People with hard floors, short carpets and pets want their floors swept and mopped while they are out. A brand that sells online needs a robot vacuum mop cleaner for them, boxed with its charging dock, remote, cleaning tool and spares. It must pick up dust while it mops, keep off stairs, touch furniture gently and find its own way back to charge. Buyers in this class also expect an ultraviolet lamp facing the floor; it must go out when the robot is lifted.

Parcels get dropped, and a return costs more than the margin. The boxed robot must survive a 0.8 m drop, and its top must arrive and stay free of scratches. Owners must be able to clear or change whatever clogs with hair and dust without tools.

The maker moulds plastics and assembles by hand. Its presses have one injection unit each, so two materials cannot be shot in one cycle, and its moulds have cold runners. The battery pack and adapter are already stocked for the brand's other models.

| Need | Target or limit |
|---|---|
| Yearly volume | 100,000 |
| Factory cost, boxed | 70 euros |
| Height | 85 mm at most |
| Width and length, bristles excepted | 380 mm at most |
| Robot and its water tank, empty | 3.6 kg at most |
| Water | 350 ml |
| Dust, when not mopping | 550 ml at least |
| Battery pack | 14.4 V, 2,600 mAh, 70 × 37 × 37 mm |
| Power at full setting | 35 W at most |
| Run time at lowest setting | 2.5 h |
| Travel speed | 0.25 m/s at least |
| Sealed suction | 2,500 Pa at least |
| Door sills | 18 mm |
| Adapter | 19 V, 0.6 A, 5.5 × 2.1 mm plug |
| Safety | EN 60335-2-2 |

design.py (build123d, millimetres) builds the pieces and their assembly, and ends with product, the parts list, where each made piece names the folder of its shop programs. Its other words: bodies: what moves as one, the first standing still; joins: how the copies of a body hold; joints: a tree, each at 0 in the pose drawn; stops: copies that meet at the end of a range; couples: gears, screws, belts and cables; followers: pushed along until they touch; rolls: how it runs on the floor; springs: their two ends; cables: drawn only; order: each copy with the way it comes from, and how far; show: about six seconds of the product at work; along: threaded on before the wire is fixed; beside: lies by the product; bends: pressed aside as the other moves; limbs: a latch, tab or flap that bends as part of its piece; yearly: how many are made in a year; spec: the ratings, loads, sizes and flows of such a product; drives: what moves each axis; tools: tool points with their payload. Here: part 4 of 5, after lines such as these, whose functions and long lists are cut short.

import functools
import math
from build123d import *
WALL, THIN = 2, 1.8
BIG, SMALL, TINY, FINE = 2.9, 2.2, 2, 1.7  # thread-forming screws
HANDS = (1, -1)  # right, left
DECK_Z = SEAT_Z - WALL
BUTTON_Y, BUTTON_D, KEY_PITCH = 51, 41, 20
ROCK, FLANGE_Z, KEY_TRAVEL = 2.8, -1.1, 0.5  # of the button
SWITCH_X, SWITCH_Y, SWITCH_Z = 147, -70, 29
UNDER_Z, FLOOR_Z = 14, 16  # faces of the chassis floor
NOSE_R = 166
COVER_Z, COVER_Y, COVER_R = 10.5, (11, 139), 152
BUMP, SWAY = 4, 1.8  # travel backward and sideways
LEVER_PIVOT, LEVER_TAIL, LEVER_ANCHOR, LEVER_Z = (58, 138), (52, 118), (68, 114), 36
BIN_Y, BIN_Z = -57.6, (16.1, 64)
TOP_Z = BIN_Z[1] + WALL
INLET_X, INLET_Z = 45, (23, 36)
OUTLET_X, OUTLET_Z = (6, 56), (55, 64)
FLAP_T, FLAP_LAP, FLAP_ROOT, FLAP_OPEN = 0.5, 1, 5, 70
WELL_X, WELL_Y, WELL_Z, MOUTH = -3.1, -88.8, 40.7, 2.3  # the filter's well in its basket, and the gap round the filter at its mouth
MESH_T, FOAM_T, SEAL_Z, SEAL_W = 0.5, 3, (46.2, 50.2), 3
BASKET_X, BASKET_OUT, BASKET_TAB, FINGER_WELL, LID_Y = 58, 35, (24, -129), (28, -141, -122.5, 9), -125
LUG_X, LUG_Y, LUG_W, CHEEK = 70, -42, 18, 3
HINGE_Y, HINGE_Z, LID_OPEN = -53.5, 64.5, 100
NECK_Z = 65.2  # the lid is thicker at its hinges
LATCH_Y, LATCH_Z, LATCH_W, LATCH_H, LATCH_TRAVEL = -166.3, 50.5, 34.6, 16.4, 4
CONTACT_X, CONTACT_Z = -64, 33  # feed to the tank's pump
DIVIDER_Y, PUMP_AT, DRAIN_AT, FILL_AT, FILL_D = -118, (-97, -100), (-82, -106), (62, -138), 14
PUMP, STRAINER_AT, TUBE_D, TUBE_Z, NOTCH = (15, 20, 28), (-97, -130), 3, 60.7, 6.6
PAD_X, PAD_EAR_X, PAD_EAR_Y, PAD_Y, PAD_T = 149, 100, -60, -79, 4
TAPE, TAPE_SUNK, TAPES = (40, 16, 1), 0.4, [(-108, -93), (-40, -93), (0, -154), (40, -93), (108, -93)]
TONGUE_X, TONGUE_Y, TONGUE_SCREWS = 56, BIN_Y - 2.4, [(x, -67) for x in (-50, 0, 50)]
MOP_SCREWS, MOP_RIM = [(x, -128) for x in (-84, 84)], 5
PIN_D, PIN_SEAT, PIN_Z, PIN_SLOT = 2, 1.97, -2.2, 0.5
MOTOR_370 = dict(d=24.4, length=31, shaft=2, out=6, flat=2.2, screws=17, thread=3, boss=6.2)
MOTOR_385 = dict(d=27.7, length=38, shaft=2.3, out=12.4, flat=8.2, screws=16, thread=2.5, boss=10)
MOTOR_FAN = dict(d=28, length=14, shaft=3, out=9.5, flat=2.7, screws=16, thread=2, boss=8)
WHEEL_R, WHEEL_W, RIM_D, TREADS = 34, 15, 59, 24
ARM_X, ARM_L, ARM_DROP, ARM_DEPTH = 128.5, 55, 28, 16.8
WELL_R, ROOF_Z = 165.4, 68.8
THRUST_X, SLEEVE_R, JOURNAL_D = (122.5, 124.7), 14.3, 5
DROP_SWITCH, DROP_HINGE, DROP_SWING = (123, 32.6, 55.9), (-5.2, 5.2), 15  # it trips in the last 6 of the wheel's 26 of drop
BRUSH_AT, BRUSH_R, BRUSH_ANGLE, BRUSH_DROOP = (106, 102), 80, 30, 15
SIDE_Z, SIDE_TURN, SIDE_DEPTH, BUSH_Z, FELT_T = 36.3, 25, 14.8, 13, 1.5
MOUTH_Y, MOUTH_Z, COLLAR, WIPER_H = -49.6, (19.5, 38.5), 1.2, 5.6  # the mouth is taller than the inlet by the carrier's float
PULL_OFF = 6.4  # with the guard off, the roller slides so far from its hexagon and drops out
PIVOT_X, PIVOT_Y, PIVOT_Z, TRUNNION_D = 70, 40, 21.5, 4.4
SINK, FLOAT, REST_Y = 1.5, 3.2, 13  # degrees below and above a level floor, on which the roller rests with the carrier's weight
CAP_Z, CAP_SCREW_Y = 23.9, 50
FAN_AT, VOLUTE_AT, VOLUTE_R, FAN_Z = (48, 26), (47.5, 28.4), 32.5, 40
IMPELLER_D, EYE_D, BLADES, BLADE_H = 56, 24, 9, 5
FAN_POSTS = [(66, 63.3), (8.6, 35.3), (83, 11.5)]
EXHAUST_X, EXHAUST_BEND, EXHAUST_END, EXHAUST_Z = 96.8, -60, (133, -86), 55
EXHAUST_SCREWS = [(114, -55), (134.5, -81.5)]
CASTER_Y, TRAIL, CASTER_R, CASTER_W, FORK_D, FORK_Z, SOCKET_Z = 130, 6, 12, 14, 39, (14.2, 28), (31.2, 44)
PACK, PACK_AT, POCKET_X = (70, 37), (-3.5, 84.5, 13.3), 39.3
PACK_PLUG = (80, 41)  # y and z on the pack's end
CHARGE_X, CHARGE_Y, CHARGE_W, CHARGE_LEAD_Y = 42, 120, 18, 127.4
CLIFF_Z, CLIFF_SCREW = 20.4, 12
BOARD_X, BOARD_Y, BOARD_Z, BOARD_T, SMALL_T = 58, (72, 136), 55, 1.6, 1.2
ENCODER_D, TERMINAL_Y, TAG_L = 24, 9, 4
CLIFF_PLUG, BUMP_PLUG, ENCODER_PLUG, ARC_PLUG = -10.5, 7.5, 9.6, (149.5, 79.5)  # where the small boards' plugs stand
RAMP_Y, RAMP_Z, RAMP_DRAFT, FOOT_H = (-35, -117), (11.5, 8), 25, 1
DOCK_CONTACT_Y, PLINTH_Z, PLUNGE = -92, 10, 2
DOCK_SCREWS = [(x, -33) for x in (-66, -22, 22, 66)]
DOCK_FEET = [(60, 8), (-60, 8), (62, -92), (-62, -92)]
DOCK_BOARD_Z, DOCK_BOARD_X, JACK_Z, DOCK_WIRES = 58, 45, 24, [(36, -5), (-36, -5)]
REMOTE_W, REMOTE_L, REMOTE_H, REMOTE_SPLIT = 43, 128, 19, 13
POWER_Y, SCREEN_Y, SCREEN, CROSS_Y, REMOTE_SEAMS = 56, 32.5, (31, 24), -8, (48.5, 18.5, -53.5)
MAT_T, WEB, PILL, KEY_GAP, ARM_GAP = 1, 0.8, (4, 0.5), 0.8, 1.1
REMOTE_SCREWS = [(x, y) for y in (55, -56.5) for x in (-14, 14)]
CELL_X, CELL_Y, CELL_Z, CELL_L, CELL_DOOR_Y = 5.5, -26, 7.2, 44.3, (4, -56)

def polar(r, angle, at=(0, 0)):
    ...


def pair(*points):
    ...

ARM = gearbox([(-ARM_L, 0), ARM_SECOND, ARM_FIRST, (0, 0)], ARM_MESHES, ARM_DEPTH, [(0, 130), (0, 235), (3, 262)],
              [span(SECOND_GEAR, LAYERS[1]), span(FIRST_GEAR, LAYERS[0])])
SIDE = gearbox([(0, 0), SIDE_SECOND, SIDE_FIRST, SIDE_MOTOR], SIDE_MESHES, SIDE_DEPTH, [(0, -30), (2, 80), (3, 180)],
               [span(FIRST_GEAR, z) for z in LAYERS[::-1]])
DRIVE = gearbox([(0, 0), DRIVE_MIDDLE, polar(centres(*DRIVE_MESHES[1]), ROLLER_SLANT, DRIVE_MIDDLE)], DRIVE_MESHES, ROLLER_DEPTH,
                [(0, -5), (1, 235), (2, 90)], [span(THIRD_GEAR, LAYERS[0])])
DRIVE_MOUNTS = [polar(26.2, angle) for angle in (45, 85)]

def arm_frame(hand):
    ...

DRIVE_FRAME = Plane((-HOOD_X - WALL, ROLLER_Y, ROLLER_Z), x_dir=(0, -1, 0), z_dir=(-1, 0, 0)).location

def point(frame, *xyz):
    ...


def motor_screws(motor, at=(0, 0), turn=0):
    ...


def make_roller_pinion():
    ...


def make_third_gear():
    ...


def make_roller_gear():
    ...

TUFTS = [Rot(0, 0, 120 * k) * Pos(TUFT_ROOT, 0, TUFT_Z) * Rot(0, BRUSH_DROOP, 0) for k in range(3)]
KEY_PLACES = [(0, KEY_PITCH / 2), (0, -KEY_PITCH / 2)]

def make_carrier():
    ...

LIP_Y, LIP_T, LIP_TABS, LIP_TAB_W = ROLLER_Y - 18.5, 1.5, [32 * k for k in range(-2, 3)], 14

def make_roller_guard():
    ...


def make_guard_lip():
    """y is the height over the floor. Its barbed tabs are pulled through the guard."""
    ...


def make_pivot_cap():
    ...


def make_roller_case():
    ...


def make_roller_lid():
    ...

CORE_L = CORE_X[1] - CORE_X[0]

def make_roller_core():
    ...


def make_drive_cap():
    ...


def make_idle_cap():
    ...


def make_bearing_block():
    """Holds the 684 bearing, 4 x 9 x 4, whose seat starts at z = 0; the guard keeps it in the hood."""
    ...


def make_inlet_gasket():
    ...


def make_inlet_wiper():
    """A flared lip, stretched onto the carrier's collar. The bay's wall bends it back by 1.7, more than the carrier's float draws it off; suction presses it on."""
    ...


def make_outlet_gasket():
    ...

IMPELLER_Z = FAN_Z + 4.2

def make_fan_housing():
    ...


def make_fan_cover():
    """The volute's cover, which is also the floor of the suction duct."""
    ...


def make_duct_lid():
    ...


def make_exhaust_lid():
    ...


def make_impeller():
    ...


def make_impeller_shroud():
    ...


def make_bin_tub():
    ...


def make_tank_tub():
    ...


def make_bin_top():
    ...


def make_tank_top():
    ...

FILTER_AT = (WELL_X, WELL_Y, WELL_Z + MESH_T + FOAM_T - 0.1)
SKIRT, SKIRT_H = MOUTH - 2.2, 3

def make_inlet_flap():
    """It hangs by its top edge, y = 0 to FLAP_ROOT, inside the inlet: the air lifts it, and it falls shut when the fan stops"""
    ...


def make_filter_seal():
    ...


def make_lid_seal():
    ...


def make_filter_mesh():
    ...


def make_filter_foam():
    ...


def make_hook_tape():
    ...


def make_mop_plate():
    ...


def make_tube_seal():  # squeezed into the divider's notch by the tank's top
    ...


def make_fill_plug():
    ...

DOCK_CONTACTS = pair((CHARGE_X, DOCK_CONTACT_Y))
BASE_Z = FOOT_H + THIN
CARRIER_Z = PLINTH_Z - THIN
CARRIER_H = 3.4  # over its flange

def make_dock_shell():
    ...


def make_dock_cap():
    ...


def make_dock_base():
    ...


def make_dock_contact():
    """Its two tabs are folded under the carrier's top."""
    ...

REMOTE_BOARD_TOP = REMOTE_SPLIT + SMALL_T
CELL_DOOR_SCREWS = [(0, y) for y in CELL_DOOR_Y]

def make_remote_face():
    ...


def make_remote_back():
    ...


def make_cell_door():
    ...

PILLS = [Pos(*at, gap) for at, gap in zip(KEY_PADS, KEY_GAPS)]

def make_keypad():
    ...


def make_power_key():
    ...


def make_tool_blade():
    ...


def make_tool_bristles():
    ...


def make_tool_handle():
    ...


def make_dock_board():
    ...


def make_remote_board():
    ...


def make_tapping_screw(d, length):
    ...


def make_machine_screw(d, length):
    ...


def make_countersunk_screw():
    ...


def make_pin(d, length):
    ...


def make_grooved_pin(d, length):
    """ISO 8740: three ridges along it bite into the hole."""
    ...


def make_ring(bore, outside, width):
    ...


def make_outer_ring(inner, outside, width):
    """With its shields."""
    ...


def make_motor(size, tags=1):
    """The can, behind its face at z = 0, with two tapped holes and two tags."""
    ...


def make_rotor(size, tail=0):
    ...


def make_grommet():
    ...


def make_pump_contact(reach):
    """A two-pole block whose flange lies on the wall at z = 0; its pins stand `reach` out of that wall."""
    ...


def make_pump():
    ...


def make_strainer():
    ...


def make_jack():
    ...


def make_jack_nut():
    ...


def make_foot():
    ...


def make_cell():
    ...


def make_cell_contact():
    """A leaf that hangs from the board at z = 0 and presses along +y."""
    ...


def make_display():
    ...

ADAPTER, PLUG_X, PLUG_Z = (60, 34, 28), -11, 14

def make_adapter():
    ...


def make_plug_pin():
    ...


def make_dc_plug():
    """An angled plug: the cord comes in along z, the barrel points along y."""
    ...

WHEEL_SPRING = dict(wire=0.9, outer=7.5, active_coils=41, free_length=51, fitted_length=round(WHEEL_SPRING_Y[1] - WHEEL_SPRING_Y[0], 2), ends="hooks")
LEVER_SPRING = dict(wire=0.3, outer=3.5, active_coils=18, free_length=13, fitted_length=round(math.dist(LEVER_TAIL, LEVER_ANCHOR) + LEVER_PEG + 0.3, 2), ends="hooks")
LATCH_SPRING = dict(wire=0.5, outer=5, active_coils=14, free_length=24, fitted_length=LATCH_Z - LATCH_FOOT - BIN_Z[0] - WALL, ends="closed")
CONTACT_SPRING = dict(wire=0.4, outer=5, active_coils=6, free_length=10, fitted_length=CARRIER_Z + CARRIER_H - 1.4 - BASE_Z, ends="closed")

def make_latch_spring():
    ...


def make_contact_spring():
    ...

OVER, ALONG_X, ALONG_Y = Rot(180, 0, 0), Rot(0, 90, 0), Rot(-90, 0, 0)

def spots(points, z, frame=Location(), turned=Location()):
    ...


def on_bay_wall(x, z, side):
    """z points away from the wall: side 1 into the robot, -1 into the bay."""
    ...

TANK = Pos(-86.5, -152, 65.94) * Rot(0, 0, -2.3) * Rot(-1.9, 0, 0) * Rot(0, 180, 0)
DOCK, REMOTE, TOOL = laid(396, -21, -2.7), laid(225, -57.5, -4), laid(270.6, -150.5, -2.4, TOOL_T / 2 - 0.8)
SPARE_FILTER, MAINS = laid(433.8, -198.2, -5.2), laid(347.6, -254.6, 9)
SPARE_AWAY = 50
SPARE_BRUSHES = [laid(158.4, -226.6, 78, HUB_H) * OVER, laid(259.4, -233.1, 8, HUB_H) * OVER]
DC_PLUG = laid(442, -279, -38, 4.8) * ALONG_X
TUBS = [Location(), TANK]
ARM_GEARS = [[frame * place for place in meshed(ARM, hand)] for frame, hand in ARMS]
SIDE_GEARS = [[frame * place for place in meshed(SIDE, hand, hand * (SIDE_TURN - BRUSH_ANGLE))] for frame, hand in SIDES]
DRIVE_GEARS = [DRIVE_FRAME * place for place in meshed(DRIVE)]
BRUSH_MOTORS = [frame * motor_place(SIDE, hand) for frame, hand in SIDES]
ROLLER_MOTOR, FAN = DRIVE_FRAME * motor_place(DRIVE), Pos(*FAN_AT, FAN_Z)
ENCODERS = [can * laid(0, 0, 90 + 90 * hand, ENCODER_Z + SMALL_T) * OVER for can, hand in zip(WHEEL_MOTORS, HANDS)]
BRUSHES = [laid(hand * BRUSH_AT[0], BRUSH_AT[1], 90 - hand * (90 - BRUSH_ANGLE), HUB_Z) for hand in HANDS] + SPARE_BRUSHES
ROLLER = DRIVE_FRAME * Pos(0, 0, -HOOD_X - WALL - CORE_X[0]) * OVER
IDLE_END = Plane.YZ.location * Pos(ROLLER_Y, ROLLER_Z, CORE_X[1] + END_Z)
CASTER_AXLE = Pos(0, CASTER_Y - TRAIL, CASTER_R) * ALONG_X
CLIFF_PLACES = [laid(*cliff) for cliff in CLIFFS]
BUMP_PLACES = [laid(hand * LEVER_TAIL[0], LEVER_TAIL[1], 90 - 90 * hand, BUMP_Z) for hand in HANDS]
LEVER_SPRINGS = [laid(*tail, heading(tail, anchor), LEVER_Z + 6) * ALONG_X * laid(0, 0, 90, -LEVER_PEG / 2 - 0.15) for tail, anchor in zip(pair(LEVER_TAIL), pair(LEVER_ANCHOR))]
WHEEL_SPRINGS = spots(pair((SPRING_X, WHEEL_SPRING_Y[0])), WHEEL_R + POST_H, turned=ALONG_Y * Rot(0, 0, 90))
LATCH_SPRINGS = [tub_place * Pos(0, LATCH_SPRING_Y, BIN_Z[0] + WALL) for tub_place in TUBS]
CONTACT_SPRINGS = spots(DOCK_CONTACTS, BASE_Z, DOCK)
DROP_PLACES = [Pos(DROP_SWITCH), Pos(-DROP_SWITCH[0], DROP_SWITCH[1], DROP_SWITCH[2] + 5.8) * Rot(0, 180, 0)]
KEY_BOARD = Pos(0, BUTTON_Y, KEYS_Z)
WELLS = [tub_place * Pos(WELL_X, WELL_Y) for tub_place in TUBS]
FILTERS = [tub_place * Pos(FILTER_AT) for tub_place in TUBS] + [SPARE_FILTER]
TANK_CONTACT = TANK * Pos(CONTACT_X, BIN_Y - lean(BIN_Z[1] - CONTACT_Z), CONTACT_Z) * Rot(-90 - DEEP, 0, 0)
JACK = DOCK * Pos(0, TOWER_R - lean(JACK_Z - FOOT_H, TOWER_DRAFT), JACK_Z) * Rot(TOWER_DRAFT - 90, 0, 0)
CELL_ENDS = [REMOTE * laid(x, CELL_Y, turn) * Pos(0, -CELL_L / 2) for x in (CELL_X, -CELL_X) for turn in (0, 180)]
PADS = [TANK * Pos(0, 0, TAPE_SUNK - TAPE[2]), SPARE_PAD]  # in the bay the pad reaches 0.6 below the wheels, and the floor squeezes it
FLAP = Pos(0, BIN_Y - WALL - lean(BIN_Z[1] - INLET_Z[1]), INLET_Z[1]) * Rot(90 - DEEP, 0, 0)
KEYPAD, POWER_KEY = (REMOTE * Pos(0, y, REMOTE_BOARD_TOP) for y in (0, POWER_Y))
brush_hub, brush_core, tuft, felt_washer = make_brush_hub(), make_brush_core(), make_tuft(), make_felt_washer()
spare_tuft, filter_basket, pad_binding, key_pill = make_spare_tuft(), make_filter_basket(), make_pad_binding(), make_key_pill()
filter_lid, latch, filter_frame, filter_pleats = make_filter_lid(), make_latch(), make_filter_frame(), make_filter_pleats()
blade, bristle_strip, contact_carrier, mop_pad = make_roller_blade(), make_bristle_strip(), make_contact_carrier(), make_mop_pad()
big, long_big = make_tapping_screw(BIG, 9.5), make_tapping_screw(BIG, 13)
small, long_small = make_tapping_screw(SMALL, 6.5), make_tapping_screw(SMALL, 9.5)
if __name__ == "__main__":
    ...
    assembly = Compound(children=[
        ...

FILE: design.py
        *[place * felt_washer for place in spots(pair(BRUSH_AT), BUSH_Z - FELT_T)],  # Felt washer
        *[place * brush_core for place in BRUSHES],  # Brush core
        *[place * brush_hub for place in BRUSHES],  # Brush hub
        *[place * arm * tuft for place in BRUSHES[:2] for arm in TUFTS],  # Tuft
        *[place * arm * spare_tuft for place in SPARE_BRUSHES for arm in TUFTS],  # Spare tuft
        Location() * make_carrier(),  # Carrier-1
        Location() * make_roller_guard(),  # Roller guard-1
        Pos(0, LIP_Y) * Plane.XZ.location * make_guard_lip(),  # Guard lip-1
        *[place * make_pivot_cap() for place in spots(pair((PIVOT_X, CAP_SCREW_Y)), CAP_Z)],  # Pivot cap
        *[place * big for place in spots(pair((PIVOT_X, CAP_SCREW_Y)), CAP_Z + WALL)],  # Pivot screw
        DRIVE_FRAME * make_roller_case(),  # Roller case-1
        DRIVE_FRAME * make_roller_lid(),  # Roller lid-1
        *[place * big for place in spots(DRIVE_MOUNTS, WALL, DRIVE_FRAME)],  # Roller case screw
        ROLLER_MOTOR * make_motor(MOTOR_385),  # Roller motor-1
        DRIVE_GEARS[2] * make_rotor(MOTOR_385),  # Roller rotor-1
        *[place * make_machine_screw(2.5, 5) for place in spots(motor_screws(MOTOR_385), WALL, ROLLER_MOTOR)],  # Roller motor screw
        DRIVE_GEARS[2] * Pos(0, 0, MOTOR_385["flat"]) * make_roller_pinion(),  # Roller pinion-1
        DRIVE_GEARS[1] * Pos(0, 0, DRIVE["spans"][0][1]) * OVER * make_third_gear(),  # Third gear-1
        DRIVE_GEARS[1] * Pos(0, 0, PIN_Z) * make_pin(PIN_D, 16),  # Roller pin-1
        DRIVE_GEARS[0] * make_roller_gear(),  # Roller gear-1
        ROLLER * make_roller_core(),  # Roller core-1
        *[ROLLER * Rot(0, 0, turn) * blade for turn in (0, 180)],  # Roller blade
        *[ROLLER * Rot(0, 0, turn) * bristle_strip for turn in (90, 270)],  # Bristle strip
        ROLLER * make_drive_cap(),  # Drive cap-1
        ROLLER * Pos(0, 0, CORE_L) * OVER * make_idle_cap(),  # Idle cap-1
        IDLE_END * make_bearing_block(),  # Bearing block-1
        IDLE_END * make_outer_ring(5.6, 9, 4),  # Idle outer ring-1
        IDLE_END * make_ring(4, 5.6, 4),  # Idle inner ring-1
        on_bay_wall(0, sum(INLET_Z) / 2, -1) * make_inlet_gasket(),  # Inlet gasket-1
        Pos(0, MOUTH_Y) * Plane.XZ.location * make_inlet_wiper(),  # Inlet wiper-1
        *[on_bay_wall(sum(OUTLET_X) / 2, sum(OUTLET_Z) / 2, side) * make_outlet_gasket() for side in (1, -1)],  # Outlet gasket
        on_bay_wall(CONTACT_X, CONTACT_Z, -1) * make_pump_contact(2),  # Bay contact-1
        Location() * make_fan_housing(),  # Fan housing-1
        Location() * make_fan_cover(),  # Fan cover-1
        Location() * make_duct_lid(),  # Duct lid-1
        FAN * make_motor(MOTOR_FAN),  # Fan motor-1
        FAN * make_rotor(MOTOR_FAN),  # Fan rotor-1
        *[place * make_machine_screw(2, 4) for place in spots(motor_screws(MOTOR_FAN), WALL, FAN)],  # Fan motor screw
        Pos(*FAN_AT, IMPELLER_Z) * make_impeller(),  # Impeller-1
        Pos(*FAN_AT, IMPELLER_Z + 1.2 + BLADE_H) * make_impeller_shroud(),  # Impeller shroud-1
        *[place * make_grommet() for place in spots(FAN_POSTS, FAN_Z)],  # Fan grommet
        *[place * long_big for place in spots(FAN_POSTS, FAN_Z + WALL + 2)],  # Fan screw
        Location() * make_exhaust_lid(),  # Exhaust lid-1
        *[place * big for place in spots(EXHAUST_SCREWS, EXHAUST_Z + THIN)],  # Exhaust screw
        Location() * make_bin_tub(),  # Bin tub-1
        Location() * make_bin_top(),  # Bin top-1
        TANK * make_tank_tub(),  # Tank tub-1
        TANK * make_tank_top(),  # Tank top-1
        *[place * filter_lid for place in TUBS],  # Filter lid
        *[place * Pos(x, HINGE_Y, HINGE_Z) * ALONG_X * Pos(0, 0, -LUG_W / 2) * make_grooved_pin(PIN_D, LUG_W) for place in TUBS for x in (LUG_X, -LUG_X)],  # Hinge pin

        *[place * Pos(0, LATCH_Y, LATCH_Z) * Plane.XZ.location * latch for place in TUBS],  # Latch
        *[place * make_latch_spring() for place in LATCH_SPRINGS],  # Latch spring
        *[place * Pos(0, 0, WELL_Z) * make_filter_mesh() for place in WELLS],  # Filter mesh
        *[place * filter_basket for place in TUBS],  # Filter basket
        *[place * FLAP * make_inlet_flap() for place in TUBS],  # Inlet flap
        *[place * Pos(0, 0, WELL_Z + MESH_T) * make_filter_foam() for place in WELLS],  # Filter foam
        *[place * Pos(0, 0, SEAL_Z[0]) * make_filter_seal() for place in WELLS],  # Filter seal
        *[place * Pos(0, 0, NECK_Z - SKIRT_H) * make_lid_seal() for place in WELLS],  # Lid seal
        *[place * filter_frame for place in FILTERS],  # Filter frame
        *[place * filter_pleats for place in FILTERS],  # Filter pleats
        TANK * make_mop_plate(),  # Mop plate-1
        *[place * small for place in spots(TONGUE_SCREWS + MOP_SCREWS, BIN_Z[0] - WALL, TANK, OVER)],  # Mop screw
        *[place * make_hook_tape() for place in spots(TAPES, PAD_T + TAPE_SUNK, TANK)],  # Hook tape
        *[place * mop_pad for place in PADS],  # Mop pad
        *[place * pad_binding for place in PADS],  # Pad binding
        TANK * Pos(*FILL_AT, TOP_Z) * make_fill_plug(),  # Fill plug-1
        TANK * Pos(*PUMP_AT, BIN_Z[0] + WALL) * make_pump(),  # Water pump-1
        TANK * Pos(*STRAINER_AT, BIN_Z[0] + WALL) * make_strainer(),  # Strainer-1
        TANK * Pos(PUMP_AT[0], DIVIDER_Y - 1.2, TUBE_Z) * make_tube_seal(),  # Tube seal-1
        TANK_CONTACT * make_pump_contact(1.1),  # Tank contact-1
        DOCK * make_dock_shell(),  # Dock shell-1
        DOCK * make_dock_cap(),  # Dock cap-1
        DOCK * make_dock_base(),  # Dock base-1
        DOCK * Pos(0, 0, DOCK_BOARD_Z) * make_dock_board(),  # Dock board-1
        *[place * small for place in spots(pair((DOCK_BOARD_X, 0)), DOCK_BOARD_Z, DOCK, OVER) + spots(DOCK_SCREWS, BASE_Z + 0.4, DOCK, OVER)],  # Dock screw
        *[place * contact_carrier for place in spots(DOCK_CONTACTS, CARRIER_Z, DOCK)],  # Contact carrier
        *[place * make_dock_contact() for place in spots(DOCK_CONTACTS, CARRIER_Z + CARRIER_H, DOCK)],  # Dock contact
        *[place * make_contact_spring() for place in CONTACT_SPRINGS],  # Contact spring
        *[place * make_foot() for place in spots(DOCK_FEET, FOOT_H, DOCK)],  # Dock foot
        JACK * make_jack(),  # Supply socket-1
        JACK * Pos(0, 0, -WALL - 4) * make_jack_nut(),  # Socket nut-1
        REMOTE * make_remote_face(),  # Remote face-1
        REMOTE * make_remote_back(),  # Remote back-1
        REMOTE * Pos(0, 0, REMOTE_SPLIT) * make_remote_board(),  # Remote board-1
        KEYPAD * make_keypad(),  # Keypad-1
        POWER_KEY * make_power_key(),  # Power key-1
        *[place * key_pill for place in [KEYPAD * pill for pill in PILLS] + [POWER_KEY * Pos(0, 0, KEY_GAP)]],  # Key pill
        REMOTE * Pos(0, SCREEN_Y, REMOTE_BOARD_TOP) * make_display(),  # Display-1
        *[place * make_tapping_screw(FINE, 6) for place in spots(REMOTE_SCREWS, REMOTE_SPLIT - 1.3, REMOTE, OVER)],  # Remote screw
        *[place * Pos(0, -0.1, REMOTE_SPLIT) * make_cell_contact() for place in CELL_ENDS],  # Cell contact
        *[place * Pos(0, 0, CELL_Z) * ALONG_Y * make_cell() for place in CELL_ENDS[::3]],  # Cell
        REMOTE * make_cell_door(),  # Cell door-1
        *[place * make_countersunk_screw() for place in spots(CELL_DOOR_SCREWS, 0, REMOTE, OVER)],  # Cell door screw
        TOOL * make_tool_handle(),  # Tool handle-1
        TOOL * make_tool_blade(),  # Tool blade-1
        TOOL * make_tool_bristles(),  # Tool bristles-1
        MAINS * make_adapter(),  # Adapter-1
        *[MAINS * Pos(PLUG_X + x, -ADAPTER[1] / 2 - 28, PLUG_Z) * Plane.XZ.location * make_plug_pin() for x in (9.5, -9.5)],  # Mains pin
        DC_PLUG * make_dc_plug(),  # Supply plug-1
    ])


# ======== The product


def n(name, *numbers):
    return [f"{name}-{k}" for k in numbers or (1,)]


def ones(*names):
    return [f"{name}-1" for name in names]


def made(material, finish, *names, **more):
    return {name: {"folder": name.lower().replace(" ", "_"), "material": material, "finish": finish, **more} for name in names}


def standard(size, *names):
    return {name: {"bought": size} for name in names}


def unit(name, title, material, finish, grams, **more):
    return {name: {"bought": title, "material": material, "finish": finish, "grams": grams, **more}}


def motor_unit(name, title, size, grams):
    threads = [{"male": False, "d": size["thread"], "pitch": {2: 0.4, 2.5: 0.45, 3: 0.5}[size["thread"]], "from": [x, y, 0], "to": [x, y, -3.5]} for x, y in motor_screws(size)]
    return unit(f"{name} motor", title, "steel", "zinc steel", grams[0], threads=threads) | unit(f"{name} rotor", title, "steel", "steel", grams[1])


def way_of(frame, *local):
    return [round(b - a, 4) for a, b in zip(point(frame, 0, 0, 0), point(frame, *local))]


UP, DOWN, RIGHT, LEFT, AHEAD, BACK = (0, 0, 1), (0, 0, -1), (1, 0, 0), (-1, 0, 0), (0, 1, 0), (0, -1, 0)
BLACK, SMOKED, DARK, WHITE, ORANGE = "#101114 plastic", "#3b3b38 plastic", "#36383c plastic", "#eeede6 plastic", "#f2662a plastic"

pieces = {
    **made("ABS", BLACK, "Chassis", "Top shell", "Bumper", "Bumper strip", "Bottom cover", "Battery door", "Right wheel housing", "Left wheel housing",
           "Right arm case", "Left arm case", "Right side case", "Left side case", "Carrier", "Roller case", "Roller lid", "Fan housing", "Fan cover", "Duct lid", "Exhaust lid",
           "Cliff hood", "Dock base", "Dock cap", "Contact carrier"),
    **made("ABS", DARK, "Wheel", "Roller guard", "Roller core", "Mop plate", "Remote face", "Remote back", "Cell door"),
    **made("ABS", SMOKED, "Bin tub", "Bin top", "Tank tub", "Tank top", "Filter basket"),
    **made("PC", SMOKED, "Filter lid"),
    **made("ABS", ORANGE, "Latch", "Tool handle"),
    **made("PC", BLACK, "Button", "Bumper window", "Dock shell"),  # the dye of window and shell passes infrared
    **made("PC", "clear", "Board cover"),
    **made("ABS", WHITE, "Filter frame"),
    **made("acetal (POM)", WHITE, "Motor pinion", "First gear", "Second gear", "Wheel gear", "Brush gear", "Roller pinion", "Third gear", "Roller gear",
           "Right bump lever", "Left bump lever", "Pivot cap", "Drive cap", "Idle cap", "Bearing block", "Caster wheel"),
    **made("acetal (POM)", BLACK, "Caster fork", "Brush core"),
    **made("PA6", BLACK, "Right arm lid", "Left arm lid", "Right side lid", "Left side lid"),
    **made("PA6-GF30", BLACK, "Impeller", "Impeller shroud"),
    **made("TPE", "black rubber", "Tyre"),
    **made("TPE", "#cfcfca plastic", "Brush hub"),
    **made("TPE", ORANGE, "Roller blade"),
    **made("silicone", "black rubber", "Keypad", "Guard lip", "Fill plug", "Tube seal"),
    **made("silicone", "black rubber", "Inlet wiper", flexible=True),
    **made("rubber", "black rubber", "Inlet flap"),
    **made("silicone", "#c8323c plastic", "Power key"),
    **made("foam", "black rubber", "Inlet gasket", "Outlet gasket", "Battery foam", "Filter foam", "Filter seal", "Lid seal"),
    **made("fabric", "#9fc6e6 plastic", "Mop pad"),
    **made("fabric", WHITE, "Filter mesh"),
    **made("felt", "grey plastic", "Felt washer"),
    **made("brass C260", "nickel", "Charging pad"),
    **made("brass C260", "nickel", "Dock contact", set=True),
    **made("stainless spring steel 301", "stainless steel", "Leaf spring", flexible=True),
    **made("stainless steel 420", "stainless steel", "Tool blade"),
    **made("cold-heading steel C10C", "nickel", "Caster stem"),
    **made("stainless steel 304", "stainless steel", "Wheel spring", "Lever spring", "Latch spring", "Contact spring", "Spring anchor"),
    **made("FR4", "green", "Main board", "Key board", "Obstacle board", "Cliff board", "Bump board", "Encoder board", "Dock board", "Remote board"),
    **standard("TAPPING 2.9x9.5", "Shell screw", "Board screw", "Leaf screw", "Post screw", "Housing screw", "Side drive screw", "Pivot screw", "Roller case screw", "Exhaust screw"),
    **standard("TAPPING 2.9x13", "Wheel screw", "Fan screw"),
    **standard("TAPPING 2.2x6.5", "Cover screw", "Lamp screw", "Key board screw", "Obstacle board screw", "Sensor screw", "Strip screw", "Mop screw", "Dock screw"),
    **standard("TAPPING 2.2x9.5", "Lid screw"), **standard("TAPPING 2x10", "Switch screw"), **standard("TAPPING 1.7x6", "Remote screw"),
    **standard("WOOD 2x8", "Cell door screw"), **standard("ISO7089 M3", "Post washer"),
    **standard("ISO7045 M3x5", "Motor screw"), **standard("ISO7045 M2.5x5", "Roller motor screw"), **standard("ISO7045 M2x4", "Fan motor screw"),  # all with a locking patch
    **standard("ISO2338 2x20", "Arm pin"), **standard("ISO2338 2x18", "Side pin"), **standard("ISO2338 2x16", "Roller pin"),
    **unit("Hinge pin", "grooved pin ISO 8740 2 x 18", "stainless steel", "stainless steel", 0.45),
    **unit("Caster axle", "grooved pin ISO 8740 3 x 20", "stainless steel", "stainless steel", 1.1),
    **standard("FOOT 8x1", "Dock foot"), **standard("CELL AAA", "Cell"),
    **standard("BEARING 688", "Bearing outer ring", "Bearing inner ring"), **standard("BEARING 684", "Idle outer ring", "Idle inner ring"),
    **standard("JACK 5.5x2.1", "Supply socket"), **standard("ISO4035 M8x1", "Socket nut"),
    **motor_unit("Wheel", "DC motor 370, 14.4 V 2 W, with rear shaft", MOTOR_370, (34, 17)),
    **motor_unit("Brush", "DC motor 370, 14.4 V 1.5 W", MOTOR_370, (34, 16)),
    **motor_unit("Roller", "DC motor 385, 14.4 V 8 W", MOTOR_385, (46, 26)),
    **motor_unit("Fan", "brushless motor with driver, 14.4 V 20 W, 24000 rpm", MOTOR_FAN, (28, 16)),
    **unit("Glass top", "tempered glass disc 320 x 2", "glass", "#2c3a4b paint", 395),
    **unit("Battery", "lithium-ion pack 14.4 V 2600 mAh, 4 x 18650, with protection and thermistor", "plastic", "blue plastic", 195),
    **unit("Battery plug", "angled plug, 3 poles 10 A", "plastic", "white plastic", 1.2),
    **unit("Power switch", "snap-in rocker switch 21 x 15, 10 A", "plastic", "black plastic", 4),
    **unit("Drop switch", "micro switch D2F-L with hinge lever, 1 A", "plastic", "black plastic", 0.6),
    **unit("Drop lever", "micro switch D2F-L with hinge lever, 1 A", "stainless steel", "stainless steel", 0.1),
    **unit("Key switch", "tact switch 6 x 6 x 4.3", "plastic", "black plastic", 0.3),
    **unit("Key plunger", "tact switch 6 x 6 x 4.3", "plastic", "black plastic", 0.02),
    **unit("Cliff sensor", "reflex sensor TCRT5000", "plastic", "black plastic", 0.3),
    **unit("Bump sensor", "slot sensor ITR9608", "plastic", "black plastic", 0.7),
    **unit("Encoder magnet", "ferrite ring magnet 10 x 2 x 2, 12 poles", "ferrite", "dark grey paint", 0.7),
    **unit("Ultraviolet lamp", "UV-C LED lamp module 14.4 V 1 W", "plastic", "clear", 12),
    **unit("Speaker", "loudspeaker 28 mm, 8 ohm 1 W", "steel", "zinc steel", 6),
    **unit("Fan grommet", "rubber grommet 3 x 6 x 2, with steel sleeve", "rubber", "black rubber", 0.3),
    **unit("Bay contact", "spring-pin connector, 2 poles 1 A", "plastic", "black plastic", 0.7),
    **unit("Tank contact", "target connector, 2 poles 1 A", "plastic", "black plastic", 0.6),
    **unit("Water pump", "diaphragm pump 5 V 0.6 W, with anti-siphon valve", "plastic", "white plastic", 14),
    **unit("Strainer", "sinker strainer for 3 mm tube", "stainless steel", "stainless steel", 1.5),
    **unit("Tuft", "nylon bristle bundle 67 long", "nylon", "#4c4f55 plastic", 0.5, flexible=True),
    **unit("Spare tuft", "nylon bristle bundle 67 long", "nylon", "#4c4f55 plastic", 0.5, flexible=True),
    **unit("Hook tape", "self-adhesive hook tape 16 wide, 40 long", "nylon", BLACK, 0.3),
    **unit("Pad binding", "polyester binding tape 15 wide", "fabric", "#8dbbe0 plastic", 2),
    **unit("Key pill", "carbon contact pill 4 x 0.5", "silicone", "black rubber", 0.01),
    **unit("Bristle strip", "nylon strip brush 154 long", "nylon", DARK, 5),
    **unit("Tool bristles", "nylon strip brush 17 wide", "nylon", BLACK, 0.7),
    **unit("Filter pleats", "pleated H11 filter paper 126 x 45 x 10", "paper", "white paint", 6),
    **unit("Display", "segment LCD 34 x 27 with zebra strip, 3 V", "glass", "#a9b0a4 paint", 5),
    **unit("Cell contact", "AAA cell contact, board mounted", "spring steel", "nickel", 0.2, flexible=True),
    **unit("Adapter", "plug-in power supply 19 V 0.6 A", "plastic", "#1b1c1e plastic", 75),
    **unit("Mains pin", "plug-in power supply 19 V 0.6 A", "brass", "nickel", 1),
    **unit("Supply plug", "DC plug 5.5 x 2.1, moulded on its cord", "plastic", "#1b1c1e plastic", 5),
}

bodies, joins, joints, stops, limbs, couples, followers, springs, drives, order = {"frame": ["Chassis-1"]}, [], [], [], [], [], [], [], [], []


def join(how, firsts, seconds):
    """Joins copies in pairs, or each of the first to a single second."""
    joins.extend([a, b, how] for a, b in zip(firsts, seconds * len(firsts) if len(seconds) == 1 else seconds))


def joint(name, kind, on, copies, at, axis, **more):
    bodies[name] = copies
    joints.append({"name": name, "type": kind, "on": on, "moves": name, "at": list(at), "axis": list(axis), **more})


def stop(name, *ends):
    stops.extend({"joint": name, "at": at, "between": [a, b]} for at, a, b in ends)


def train(box, on, places, shafts):
    """Hinges and meshes of a gear train; shafts: (name, copies), from the output to the motor, each with its gear first."""
    for (name, copies), place in zip(shafts, places):
        joint(name, "hinge", on, copies, point(place, 0, 0, WALL), way_of(place, 0, 0, 1))
    for (slow, a), (fast, b), (wheel, pinion) in zip(shafts, shafts[1:], box["meshes"]):
        couples.append({"follows": fast, "drive": slow, "ratio": -wheel[1] / pinion[1], "between": [b[0], a[0]]})


def drive(name, motor, k, rated, peak, rpm):
    drives.append({"joint": name, "by": [f"{motor} motor-{k}", f"{motor} rotor-{k}"], "rated": rated, "peak": peak, "speed": 6 * rpm})


def spring(copy, place, size, first, second):
    springs.append({"copy": copy, "from": [first, list(point(place, 0, 0, 0))], "to": [second, list(point(place, 0, 0, size["fitted_length"]))]})


def put(way, travel, *lots, frame=Location()):
    """One step for each lot of copies, coming from `way`."""
    return [{"put": lot, "from": way_of(frame, *way), "travel": travel} for lot in lots]


def group(name, first, *steps):
    order.append({"group": name, "steps": [{"put": first}, *(step for some in steps for step in some)]})


def brush_copies(k):
    return [*n("Brush core", k), *n("Brush hub", k), *n("Tuft" if k < 3 else "Spare tuft", *((1, 2, 3) if k % 2 else (4, 5, 6)))]


# ---- Wheel modules, side drives and bump levers
for k, (side, hand) in enumerate(zip(("right", "left"), HANDS), 1):
    Side, two, three, arm = side.title(), (2 * k - 1, 2 * k), (3 * k - 2, 3 * k - 1, 3 * k), f"{side} arm"
    case, lid, housing, lever = ones(f"{Side} arm case", f"{Side} arm lid", f"{Side} wheel housing", f"{Side} bump lever")
    joint(arm, "hinge", "frame", [case, lid, *n("Wheel motor", k), *n("Encoder board", k), *n("Motor screw", *two), *n("Arm pin", *two), *n("Lid screw", *three),
                                  *n("Bearing outer ring", k)], (hand * THRUST_X[0], ARM_L, WHEEL_R), RIGHT, range=[0, ARM_DROP], lifted=True)
    stop(arm, (0, case, housing), (ARM_DROP, lid, housing))
    spring(f"Wheel spring-{k}", WHEEL_SPRINGS[k - 1], WHEEL_SPRING, "frame", arm)
    train(ARM, arm, ARM_GEARS[k - 1], [
        (f"{side} wheel", [f"{name}-{k}" for name in ("Wheel gear", "Bearing inner ring", "Wheel", "Tyre", "Wheel screw")]),
        (f"{side} wheel second gear", n("Second gear", k)), (f"{side} wheel first gear", n("First gear", k)),
        (f"{side} wheel rotor", [f"{name}-{k}" for name in ("Motor pinion", "Wheel rotor", "Encoder magnet")])])
    drive(f"{side} wheel", "Wheel", k, 0.1, 0.6, 82)
    join("press", n("Arm pin", *two) + n("Bearing outer ring", k), [case])
    out = dict(frame=arm_frame(hand))
    group(f"{side} tyred wheel", n("Wheel", k), put(UP, 20, n("Tyre", k), **out))
    group(arm, [case], put(DOWN, 45, n("Wheel motor", k) + n("Wheel rotor", k), **out),
          put(UP, 25, n("Motor screw", *two), n("Motor pinion", k), n("Bearing outer ring", k) + n("Bearing inner ring", k), n("Arm pin", *two),
              n("First gear", k), n("Second gear", k), **out), put(UP, 35, n("Wheel gear", k), [lid], n("Lid screw", *three), **out),
          put(DOWN, 45, n("Encoder board", k), n("Encoder magnet", k), [f"@{side} tyred wheel"], n("Wheel screw", k), **out))
    group(f"{side} housing", [housing], put(DOWN, 40, n("Drop switch", k) + n("Drop lever", k), n("Switch screw", *two)))
    joint(f"{side} drop switch", "hinge", "frame", n("Drop lever", k), point(DROP_PLACES[k - 1], *DROP_HINGE, 2.9), (0, 0, -hand), range=[0, DROP_SWING])
    stop(f"{side} drop switch", *((at, f"Drop lever-{k}", f"Drop switch-{k}") for at in (0, DROP_SWING)))
    followers.append({"joint": f"{side} drop switch", "between": [f"Drop lever-{k}", case], "toward": -1})

    case, lid = ones(f"{Side} side case", f"{Side} side lid")
    train(SIDE, "frame", SIDE_GEARS[k - 1], [
        (f"{side} brush", n("Brush gear", k) + brush_copies(k)), (f"{side} brush second gear", n("First gear", k + 4)),
        (f"{side} brush first gear", n("First gear", k + 2)), (f"{side} brush rotor", n("Motor pinion", k + 2) + n("Brush rotor", k))])
    drive(f"{side} brush", "Brush", k, 0.05, 0.25, 130)
    join("press", n("Side pin", *two), [case])
    join("glue", n("Felt washer", k), [lid])
    group(f"{side} side drive", [case], put(UP, 15, n("Brush motor", k) + n("Brush rotor", k)),
          put(DOWN, 30, n("Motor screw", *(i + 4 for i in two)), n("Motor pinion", k + 2), n("Side pin", *two), n("First gear", k + 2), n("First gear", k + 4),
              n("Brush gear", k), [lid], n("Lid screw", *(i + 6 for i in three))))

    joint(f"{side} bump lever", "hinge", "frame", [lever], (hand * LEVER_PIVOT[0], LEVER_PIVOT[1], LEVER_Z + 2), (0, 0, -hand), range=[0, 11])
    followers.append({"joint": f"{side} bump lever", "between": [lever, "Bumper-1"], "toward": -1})
    spring(f"Lever spring-{k}", LEVER_SPRINGS[k - 1], LEVER_SPRING, f"{side} bump lever", "frame")
    group(f"{side} bump switch", n("Bump board", k), put(UP, 10, n("Bump sensor", k)))

join("press", n("Motor pinion", 1, 2, 3, 4), n("Wheel rotor", 1, 2) + n("Brush rotor", 1, 2))
join("glue", n("Encoder magnet", 1, 2), n("Wheel rotor", 1, 2))
join("press", n("Bearing inner ring", 1, 2, 3), n("Wheel gear", 1, 2) + n("Roller gear"))
join("overmould", n("Tyre", 1, 2), n("Wheel", 1, 2))
join("press", n("Brush hub", 1, 2), n("Brush gear", 1, 2))
join("solder", n("Encoder board", 1, 2) + n("Bump sensor", 1, 2), n("Wheel motor", 1, 2) + n("Bump board", 1, 2))
for k in (1, 2, 3, 4):
    core, hub, *tufts = brush_copies(k)
    joins += [[hub, insert, "overmould"] for insert in (core, *tufts)]
    group(f"brush {k}", [core], put(UP, 10, tufts, frame=BRUSHES[k - 1]), put(DOWN, 15, [hub], frame=BRUSHES[k - 1]))
    group(f"cliff sensor {k}", n("Cliff board", k), put(DOWN, 10, n("Cliff sensor", k)))
    join("solder", n("Cliff sensor", k), n("Cliff board", k))

# ---- Roller unit
joint("carrier", "hinge", "frame", ones("Carrier", "Inlet wiper", "Roller guard", "Guard lip", "Roller case", "Roller lid", "Roller motor", "Roller pin", "Bearing block", "Idle outer ring")
      + n("Roller case screw", 1, 2) + n("Roller motor screw", 1, 2) + n("Lid screw", 13, 14, 15) + n("Bearing outer ring", 3), (0, PIVOT_Y, PIVOT_Z), LEFT, range=[-SINK, FLOAT],
      holds_by="load", lifted=True)  # the roller carries it: it follows the floor 1.7 down and 3.6 up
stop("carrier", (-SINK, "Carrier-1", "Chassis-1"), (FLOAT, "Carrier-1", "Fan cover-1"))
train(DRIVE, "carrier", DRIVE_GEARS, [
    ("roller", ones("Roller gear", "Drive cap", "Roller core", "Idle cap", "Idle inner ring") + n("Bearing inner ring", 3) + n("Roller blade", 1, 2) + n("Bristle strip", 1, 2)),
    ("roller middle gear", n("Third gear")), ("roller rotor", ones("Roller pinion", "Roller rotor"))])
drive("roller", "Roller", 1, 0.06, 0.3, 1100)
join("press", ones("Drive cap", "Idle cap", "Idle inner ring", "Idle outer ring", "Roller pinion", "Roller pin") + n("Bearing outer ring", 3),
     ones("Roller core", "Roller core", "Idle cap", "Bearing block", "Roller rotor", "Roller case", "Roller case"))
join("press", n("Inlet wiper"), n("Carrier"))
join("snap", ones("Roller guard", "Guard lip"), ones("Carrier", "Roller guard"))
group("roller", n("Roller core"), put(RIGHT, 160, n("Roller blade", 1, 2), n("Bristle strip", 1, 2)), put(LEFT, 15, n("Drive cap")),
      put(RIGHT, 15, n("Idle cap"), ones("Idle outer ring", "Idle inner ring"), n("Bearing block")))
group("roller drive", n("Roller case"), put(RIGHT, 20, ones("Roller motor", "Roller rotor")),
      put(LEFT, 30, n("Roller motor screw", 1, 2), n("Roller pinion"), n("Bearing outer ring", 3) + n("Bearing inner ring", 3), n("Roller pin"), n("Roller gear"),
          n("Third gear"), n("Roller lid"), n("Lid screw", 13, 14, 15)))
group("guard", n("Roller guard"), put(DOWN, 10, n("Guard lip")))
group("roller unit", n("Carrier"), put(BACK, 10, n("Inlet wiper")), put(LEFT, 50, ["@roller drive"], n("Roller case screw", 1, 2)))

# ---- Fan
joint("fan", "hinge", "frame", ones("Fan rotor", "Impeller", "Impeller shroud"), point(FAN, 0, 0, 0), DOWN)
drive("fan", "Fan", 1, 0.006, 0.015, 24000)
join("press", n("Impeller"), n("Fan rotor"))
join("press", n("Fan grommet", 1, 2, 3), n("Fan housing"))
join("weld", ones("Impeller shroud", "Fan cover", "Duct lid"), ones("Impeller", "Fan housing", "Fan cover"))  # ultrasonic, drawn without energy directors
group("impeller", n("Impeller"), put(UP, 10, n("Impeller shroud")))
group("fan", n("Fan housing"), put(DOWN, 15, ones("Fan motor", "Fan rotor")),
      put(UP, 25, n("Fan motor screw", 1, 2), ["@impeller"], n("Fan grommet", 1, 2, 3), n("Fan cover"), n("Duct lid")))

# ---- Caster and bumper
joint("caster swivel", "hinge", "frame", ones("Caster fork", "Caster axle"), (0, CASTER_Y, FORK_Z[1]), UP)
joint("caster wheel", "hinge", "caster swivel", n("Caster wheel"), point(CASTER_AXLE, 0, 0, 0), RIGHT)
join("press", n("Caster axle"), n("Caster fork"))
join("snap", n("Caster stem"), n("Chassis"))
group("caster", n("Caster fork"), put(DOWN, 45, n("Caster stem"), n("Caster wheel")), put(RIGHT, 40, n("Caster axle")))
joint("bumper", "slide", "frame", ones("Bumper", "Bumper window") + n("Bumper strip", 1, 2) + n("Strip screw", 1, 2, 3, 4), (0, NOSE_R, UNDER_Z), BACK,
      range=[0, BUMP])  # it also sways in its slots, so that a knock on one side trips that side's lever first
stop("bumper", (0, "Bumper strip-1", "Chassis-1"), (BUMP, "Bumper strip-1", "Chassis-1"))
join("glue", n("Bumper window"), n("Bumper"))
group("bumper", n("Bumper"), put(BACK, 180, n("Bumper window")))

# ---- Bin and tank
joint("bin", "slide", "frame", ones("Bin tub", "Bin top", "Inlet flap", "Latch spring") + n("Hinge pin", 1, 2), (0, -110, BIN_Z[0]), BACK,
      range=[0, 125], comes_out=True, after={"bin latch": LATCH_TRAVEL}, holds_by=["Latch-1", "Top shell-1"])
stop("bin", (0, "Bin top-1", "Chassis-1"))
joint("tank", "slide", "frame", ones("Tank tub", "Tank top", "Mop plate", "Fill plug", "Water pump", "Strainer", "Tube seal", "Tank contact") + n("Mop screw", 1, 2, 3, 4, 5)
      + n("Hinge pin", 3, 4) + n("Latch spring", 2) + n("Inlet flap", 2) + n("Hook tape", 1, 2, 3, 4, 5), point(TANK, 0, -110, TOP_Z), LEFT,
      range=[0, 190], loose=True)
for k, (name, place) in enumerate(zip(("bin", "tank"), TUBS), 1):
    tub_copy, top = ones(f"{name.title()} tub", f"{name.title()} top")
    joint(f"{name} latch", "slide", name, n("Latch", k), point(place, 0, LATCH_Y, LATCH_Z), way_of(place, *DOWN), range=[0, LATCH_TRAVEL])
    stop(f"{name} latch", (0, f"Latch-{k}", top), (LATCH_TRAVEL, f"Latch-{k}", tub_copy))
    spring(f"Latch spring-{k}", LATCH_SPRINGS[k - 1], LATCH_SPRING, name, f"{name} latch")
    joint(f"{name} lid", "hinge", name, n("Filter lid", k) + n("Lid seal", k), point(place, 0, HINGE_Y, HINGE_Z), way_of(place, *LEFT), range=[0, LID_OPEN],
          holds_by=[f"Lid seal-{k}", f"Filter basket-{k}"], **({"after": {"bin latch": LATCH_TRAVEL, "bin": 125}} if name == "bin" else {"lifted": True}))
    stop(f"{name} lid", (0, f"Filter lid-{k}", top), (LID_OPEN, f"Filter lid-{k}", tub_copy))
    join("weld", [top], [tub_copy])  # ultrasonic, drawn without energy directors
    basket, opened = f"Filter basket-{k}", {"bin latch": LATCH_TRAVEL, "bin": 125, "bin lid": LID_OPEN} if name == "bin" else {"tank lid": LID_OPEN}
    lying = {"lifted": True} if name == "tank" else {}
    joint(f"{name} basket", "slide", name, [f"Filter {part}-{k}" for part in ("basket", "mesh", "foam", "seal")], point(place, WELL_X, WELL_Y, TOP_Z), way_of(place, *UP),
          range=[0, BASKET_OUT], comes_out=True, holds_by=[f"Lid seal-{k}", basket], after=opened, **lying)
    stop(f"{name} basket", (0, basket, top))
    joint(f"{name} filter", "slide", f"{name} basket", n("Filter frame", k) + n("Filter pleats", k), point(place, *FILTER_AT), way_of(place, *UP),
          range=[0, 30], comes_out=True, holds_by=[f"Filter seal-{k}", f"Filter frame-{k}"], after=opened | {f"{name} basket": BASKET_OUT}, **lying)
    limbs.append({"name": f"{name} flap", "of": f"Inlet flap-{k}", "box": [[-INLET_X - 3, -20, -1], [INLET_X + 3, 1, 2]],
                  "at": list(point(place * FLAP, 0, 1, FLAP_T)), "axis": way_of(place, *LEFT), "range": [0, FLAP_OPEN]})
    join("press", n("Hinge pin", 2 * k - 1, 2 * k) + n("Filter foam", k), [top, top, basket])
    join("glue", [f"{part}-{k}" for part in ("Filter seal", "Filter mesh", "Lid seal", "Inlet flap")], [basket, basket, f"Filter lid-{k}", tub_copy])
    group(f"{name} lid", n("Filter lid", k), put(DOWN, 15, n("Lid seal", k), frame=place))
    group(f"{name} basket", [basket], put(UP, 35, n("Filter mesh", k), n("Filter seal", k), n("Filter foam", k), frame=place))
for k, place in enumerate(FILTERS, 1):
    join("glue", n("Filter pleats", k), n("Filter frame", k))
    group(f"filter {k}", n("Filter frame", k), put(DOWN, 15, n("Filter pleats", k), frame=place))
join("press", n("Fill plug"), n("Tank top"))
join("glue", ones("Water pump", "Strainer", "Tank contact"), n("Tank tub"))
join("glue", n("Hook tape", 1, 2, 3, 4, 5), n("Mop plate"))
joint("mop pad", "slide", "tank", ones("Mop pad", "Pad binding"), point(TANK, 0, -120, PAD_T), way_of(TANK, *DOWN), range=[0, 20], loose=True)  # it clings to the hook tapes, and peels off for washing
for k, place in enumerate(PADS, 1):
    join("sew", n("Pad binding", k), n("Mop pad", k))
    group(f"pad {k}", n("Mop pad", k), put(UP, 10, n("Pad binding", k), frame=place))


def tub_steps(k, name):
    frame = TUBS[k - 1]
    return (put(UP, 55, n("Latch spring", k), n("Latch", k), n("Inlet flap", k), [f"{name.title()} top-1"], [f"@{name} basket"], [f"@filter {k}"], [f"@{name} lid"], frame=frame)
            + put(RIGHT, 25, n("Hinge pin", 2 * k - 1), frame=frame) + put(LEFT, 25, n("Hinge pin", 2 * k), frame=frame))


group("bin", n("Bin tub"), tub_steps(1, "bin"))
group("tank", n("Tank tub"), put(AHEAD, 15, n("Tank contact"), frame=TANK), put(UP, 55, ones("Water pump", "Strainer", "Tube seal"), frame=TANK), tub_steps(2, "tank"),
      put(UP, 10, n("Fill plug"), frame=TANK), put(DOWN, 20, n("Mop plate"), n("Mop screw", 1, 2, 3, 4, 5), n("Hook tape", 1, 2, 3, 4, 5), ["@pad 1"], frame=TANK))

joint("spare brush", "slide", "frame", brush_copies(3), point(SPARE_BRUSHES[0], 0, 0, 0), BACK, range=[0, SPARE_AWAY], loose=True)

# ---- Dock, remote, tool and adapter
for k, (side, place) in enumerate(zip(("right", "left"), CONTACT_SPRINGS), 1):
    name, carrier = f"{side} dock contact", f"Contact carrier-{k}"
    joint(name, "slide", "frame", [carrier, f"Dock contact-{k}"], point(place, 0, 0, CARRIER_Z - BASE_Z), DOWN, range=[0, PLUNGE])
    stop(name, (0, carrier, "Dock shell-1"), (PLUNGE, carrier, "Dock base-1"))
    spring(f"Contact spring-{k}", place, CONTACT_SPRING, "frame", name)
    join("stake", n("Dock contact", k), [carrier])
    group(name, [carrier], put(UP, 10, n("Dock contact", k)))
join("glue", n("Dock foot", 1, 2, 3, 4) + n("Dock cap"), n("Dock base") * 4 + n("Dock shell"))
group("dock top", n("Dock cap"), put(DOWN, 15, n("Dock board"), n("Dock screw", 1, 2)))
group("dock", n("Dock shell"), put(UP, 20, n("Supply socket"), frame=JACK), put(DOWN, 15, n("Socket nut"), frame=JACK), put(UP, 25, ["@dock top"]),
      put(DOWN, 20, ["@right dock contact"], ["@left dock contact"], n("Contact spring", 1, 2), n("Dock base"), n("Dock screw", 3, 4, 5, 6), n("Dock foot", 1, 2, 3, 4)))
join("solder", n("Cell contact", 1, 2, 3, 4), n("Remote board"))
group("remote board", n("Remote board"), put(DOWN, 12, n("Cell contact", 1, 2, 3, 4)))
for name, pills in (("Keypad", n("Key pill", *range(1, len(PILLS) + 1))), ("Power key", n("Key pill", len(PILLS) + 1))):
    joins += [[f"{name}-1", pill, "overmould"] for pill in pills]
    group(name.lower(), n(name), put(DOWN, 5, pills))
group("remote", n("Remote face"), put(DOWN, 25, ["@keypad"], ["@power key"], n("Display"), ["@remote board"], n("Remote back"), n("Remote screw", 1, 2, 3, 4),
                                     n("Cell", 1, 2), n("Cell door"), n("Cell door screw", 1, 2)))
joins += [["Tool handle-1", insert, "overmould"] for insert in ones("Tool blade", "Tool bristles")]
group("tool", n("Tool blade"), put(UP, 10, n("Tool bristles"), n("Tool handle")))

# ---- Final assembly
join("glue", ones("Inlet gasket", "Speaker", "Bay contact") + n("Outlet gasket", 1, 2), n("Chassis"))
join("glue", ones("Glass top", "Battery foam"), ones("Top shell", "Battery door"))  # by double-sided tape, drawn without its thickness
join("solder", n("Key switch", 1, 2), n("Key board"))
join("snap", n("Power switch"), n("Chassis"))
joint("button", "hinge", "frame", n("Button"), (0, BUTTON_Y, DECK_Z + 0.5), RIGHT, range=[-ROCK, ROCK], holds_by="hand")
stop("button", *((at, "Button-1", "Top shell-1") for at in (-ROCK, ROCK)))
for k, (name, at) in enumerate(zip(("home key", "power key"), KEY_PLACES), 1):
    joint(name, "slide", "frame", n("Key plunger", k), point(KEY_BOARD, *at, BOARD_T + 3), DOWN, range=[0, KEY_TRAVEL])
    stop(name, *((end, f"Key plunger-{k}", f"Key switch-{k}") for end in (0, KEY_TRAVEL)))
    followers.append({"joint": name, "between": [f"Key plunger-{k}", "Button-1"], "toward": -1})
group("keys", n("Key board"), put(UP, 10, *(n("Key switch", k) + n("Key plunger", k) for k in (1, 2))))
group("top", n("Top shell"), put(DOWN, 25, n("Button"), ["@keys"], n("Key board screw", 1, 2), n("Obstacle board"), n("Obstacle board screw", 1, 2, 3)))
join("press", n("Battery plug"), n("Battery"))
group("pack", n("Battery"), put(RIGHT, 10, n("Battery plug")))
group("cover", n("Bottom cover"), put(UP, 10, n("Charging pad", 1, 2)))
group("door", n("Battery door"), put(UP, 10, n("Battery foam")))
order += [
    {"put": n("Chassis")},
    *put(RIGHT, 30, n("Power switch")), *put(BACK, 15, n("Bay contact"), n("Inlet gasket") + n("Outlet gasket", 2)),
    *put(DOWN, 40, ["@cover"], n("Cover screw", *range(1, 7)), ["@caster"]),  # the pads' plugs go up through the floor
    *put(UP, 70, ones("Speaker", "Ultraviolet lamp"), n("Lamp screw", 1, 2), n("Cliff hood", 1, 2, 3, 4), *([f"@cliff sensor {k}"] for k in (1, 2, 3, 4)),
         ["@right bump switch"], ["@left bump switch"], n("Sensor screw", *range(1, 7)), ones("Right bump lever", "Left bump lever", "Leaf spring"),
         n("Lever spring", 1, 2), ["@right arm"], ["@left arm"], n("Post washer", 1, 2) + n("Spring anchor", 1, 2), n("Post screw", 1, 2, 3, 4) + n("Leaf screw"), n("Wheel spring", 1, 2),
         ["@right housing"], ["@left housing"], n("Housing screw", *range(1, 7)), ["@right side drive"], ["@left side drive"], n("Side drive screw", 1, 2, 3, 4),
         ["@roller unit"], n("Pivot cap", 1, 2), n("Pivot screw", 1, 2)),
    *put(AHEAD, 15, n("Outlet gasket")),
    *put(UP, 70, ["@fan"], n("Fan screw", 1, 2, 3), n("Exhaust lid"), n("Exhaust screw", 1, 2), n("Main board"), n("Board cover"), n("Board screw", 1, 2, 3, 4)),
    *put(BACK, 125, ["@bin"]),
    *put(UP, 35, ["@top"]),
    *put(DOWN, 55, n("Shell screw", *range(1, 7))), *put(AHEAD, 180, ["@bumper"]),
    *put(DOWN, 45, n("Bumper strip", 1, 2), n("Strip screw", 1, 2, 3, 4), ["@pack"], ["@door"], n("Cover screw", 7, 8)),
    {"put": ["@roller"], "path": [[PULL_OFF, 0, 0], [0, 0, -45]]},
    *put(DOWN, 45, ["@guard"], n("Felt washer", 1, 2), ["@brush 1"], ["@brush 2"]),
    *put(UP, 15, n("Glass top")),
    *put(UP, 80, ["@tank"], ["@dock"], ["@remote"], ["@tool"], ["@filter 3"], ["@brush 3"], ["@brush 4"], ["@pad 2"], n("Adapter") + n("Mains pin", 1, 2), n("Supply plug")),
]

# ======== Cables

# The main board's plugs: where each mouth lies, which way it faces, and its poles.
PLUGS = {
    **{name: (x, BOARD_Y[0], -90, poles) for name, x, poles in [
        ("left wheel", -48, 6), ("speaker", -36, 2), ("roller", -28.5, 2), ("pump", -21, 2), ("keys", -12, 5), ("lamp", -3, 2),
        ("fan", 6.5, 4), ("switch", 17.5, 2), ("battery", 31, 3), ("right wheel", 48, 6)]},
    **{f"{side} {name}": (hand * BOARD_X, y, 90 - 90 * hand, poles) for side, hand in zip(("right", "left"), HANDS) for name, y, poles in [
        ("brush", 96, 2), ("drop", 103.5, 2), ("side cliff", 111.5, 4), ("bump", 121, 4)]},
    **{name: (x, BOARD_Y[1], 90, poles) for name, x, poles in [
        ("left cliff", -38.5, 4), ("left charge", -30.5, 2), ("obstacle", 17.5, 12), ("right charge", 30.5, 2), ("right cliff", 38.5, 4)]},
}
PLUG_HEIGHT = BOARD_Z + BOARD_T + 2.2
POLES = ((1, "red plastic"), (-1, "black plastic"))
CORES = [f"{colour} plastic" for colour in ("red", "black", "white", "yellow", "blue", "green", "orange", "grey", "brown", "purple", "black", "white")]
cables = []


def lead(d, colours, *corners, on="frame", end=None, frame=Location()):
    """A wire, or a round bundle of as many as there are colours, along straight runs and bends of three diameters' radius; its last point is on the body `end`."""
    colours = [colours] if isinstance(colours, str) else colours
    ring = 0.53 * d / math.sin(math.pi / len(colours)) if len(colours) > 1 else 0
    corners = [Vector(point(frame, *corner)) for corner in corners]
    ways = [(b - a).normalized() for a, b in zip(corners, corners[1:])]
    across = ways[0].cross(Vector(0, 0, 1) if abs(ways[0].Z) < 0.9 else Vector(0, 1, 0)).normalized()
    through = [(corners[0], ways[0], across)]
    for corner, a, b in zip(corners[1:], ways, ways[1:]):
        back = (3.05 * d + ring) * math.tan(math.radians(a.get_angle(b) / 2))
        through.append((corner - a * back, a, across))
        across -= (a + b) * (across.dot(b) / (1 + a.dot(b)))
        through.append((corner + b * back, b, across))
    through.append((corners[-1], ways[-1], across))
    through = [stay for k, stay in enumerate(through) if k == 0 or (stay[0] - through[k - 1][0]).length > 0.4]
    carriers = [on] * (len(through) - 1) + [end or on]
    for k, finish in enumerate(colours):
        u, v = polar(ring, 360 * k / len(colours))
        cables.append({"d": d, "finish": finish, "through": [[body, [round(c, 2) for c in at + across * u + way.cross(across) * v], [round(c, 3) for c in way]]
                                                             for body, (at, way, across) in zip(carriers, through)]})


def cores(name):
    return CORES[:PLUGS[name][3]]


def plugged(name, run, side=0, z=PLUG_HEIGHT, deep=1):
    """A lead's first two corners: `deep` in its plug, and `run` out of it."""
    x, y, way, _ = PLUGS[name]
    mouth = polar(side, way + 90, (x, y))
    return [(*polar(-deep, way, mouth), z), (*polar(run, way, mouth), z)]


# Rails: 19 V 0.6 A from the adapter, through the dock's contacts and the charging pads ("charge"), to a CN3704 charger, which gives the pack 0.5 A
# up to 16.8 V and watches its thermistor, whatever the processor and the side switch do;
# 14.4 V from the pack ("battery"), 2.5 A running and 7.4 A with every motor stalled, through 10 A plugs, an 8 A fuse and the 10 A side switch ("switch"), which cuts all drives;
# 5 V 0.6 A from a step-down converter that pack or dock feeds, for pump, speaker and emitters; 3.3 V 0.3 A from a regulator, for the logic.
# Wheels: a DRV8870 bridge each, 1.2 A peak, with two Hall latches in the same lead ("wheel"); shorting the motor brakes it.
# Side brushes 0.6 A, roller 2 A, lamp 0.1 A, pump 0.15 A: a low-side MOSFET each ("brush", "roller", "lamp", "pump").
# The lamp's 14.4 V first passes both drop switches in series ("drop"), by contacts that open as a wheel drops; the processor reads the line behind them.
# Fan: 1.4 A to its own driver, with PWM and speed lines ("fan"). Sensors, keys and speaker: the plugs of their names.
H = PLUG_HEIGHT
for k, (side, hand, motor_frame) in enumerate(zip(("right", "left"), HANDS, BRUSH_MOTORS)):
    def sided(*corners):
        return [(hand * x, y, z) for x, y, z in corners]
    roof = ROOF_Z + 2.7
    lead(0.9, cores(f"{side} wheel"), *plugged(f"{side} wheel", 14), *sided((77, 53, H)), *(point(ENCODERS[k], ENCODER_PLUG, 0, SMALL_T + z) for z in (15, 0)), end=f"{side} arm")
    for pole, colour in POLES:
        x, y = DROP_SWITCH[0] + 5 * pole, DROP_SWITCH[1] - 3.8 + 0.4 * pole
        lead(0.7, colour, *plugged(f"{side} drop", 32 + 0.5 * pole, 0.6 * pole * hand), *sided((98 + 0.5 * pole, 69, roof), (106 + 0.5 * pole, y, roof), (x, y, roof), (x, y, DROP_SWITCH[2] + 3.9)))
    lead(0.7, cores(f"{side} side cliff"), *plugged(f"{side} side cliff", 45), *(point(CLIFF_PLACES[k + 2], CLIFF_PLUG, 0, z) for z in (52, CLIFF_Z + SMALL_T)))
    lead(0.7, cores(f"{side} bump"), *plugged(f"{side} bump", 6), *sided((64, 121, 35)), *(point(BUMP_PLACES[k], BUMP_PLUG, 0, z) for z in (8, SMALL_T)))
    lead(0.7, cores(f"{side} cliff"), *plugged(f"{side} cliff", 3.2), *sided((38.5, 139.2, 42)), *(point(CLIFF_PLACES[k], CLIFF_PLUG, 0, CLIFF_Z + z) for z in (12, SMALL_T)))
    for pole, colour in POLES:
        x, y, z = point(motor_frame, 0, pole * TERMINAL_Y, -MOTOR_370["length"] - 1.7)
        start = plugged(f"{side} brush", 4.5, pole * hand)
        lead(1.3, colour, *start, (*start[1][:2], z), (x, y, z))
    start, pad_at = plugged(f"{side} charge", 4.5, hand), (hand * CHARGE_X, CHARGE_LEAD_Y)
    lead(1.3, dict(POLES)[hand], *start, (*start[1][:2], 50), (start[1][0], CHARGE_LEAD_Y + 3, 50), (*pad_at, 50), (*pad_at, COVER_Z))
    leg_y = DOCK_CONTACT_Y + 9.2
    lead(1.3, dict(POLES)[hand], (*DOCK_WIRES[k], DOCK_BOARD_Z), (*DOCK_WIRES[k], 3.8), *sided((CHARGE_X, -65, 3.8), (CHARGE_X, leg_y, 3.8), (CHARGE_X, leg_y, CARRIER_Z + CARRIER_H - 1.7)),
         end=f"{side} dock contact", frame=DOCK)
for pole, colour in POLES:
    x, y, z = point(ROLLER_MOTOR, 0, pole * TERMINAL_Y, -MOTOR_385["length"] - 1)
    start = plugged("roller", BOARD_Y[0] - y - 12, pole, deep=4)
    lead(1.5, colour, *start, (x + 12, y, z), (x, y, z), end="carrier")
    tag = SWITCH_Z + 3.5 * pole
    down = SWITCH_X - 22.4 + 0.2 * pole, SWITCH_Y + 1.2 * pole
    lead(1.6, "red plastic", *plugged("switch", 21 - 2 * pole, pole * 2, H + 2, 10), (78 + pole, 47, H + 3), (94 + pole, -30, H + 3),
         (103 + pole, down[1] + 8, H + 3), (*down, H + 3), (*down, tag), (SWITCH_X - 17.1, down[1], tag))
x, (y, z) = PACK_AT[0] + PACK[0] / 2 + 3.6, PACK_PLUG  # the loop lets the pack out of its door to be unplugged
lead(1.5, CORES[:3], *plugged("battery", 4.4, z=H + 2, deep=10), (x, 68.4, 44), (x, 68.4, 17), (x, y, 17), (x, y, z - 4))
start = plugged("fan", 16)
lead(1, cores("fan"), *start, (*start[1][:2], 18.5), (FAN_AT[0], 54, 18.5), (FAN_AT[0], FAN_AT[1] + TERMINAL_Y, 18.5), point(FAN, 0, TERMINAL_Y, -MOTOR_FAN["length"] - 1))
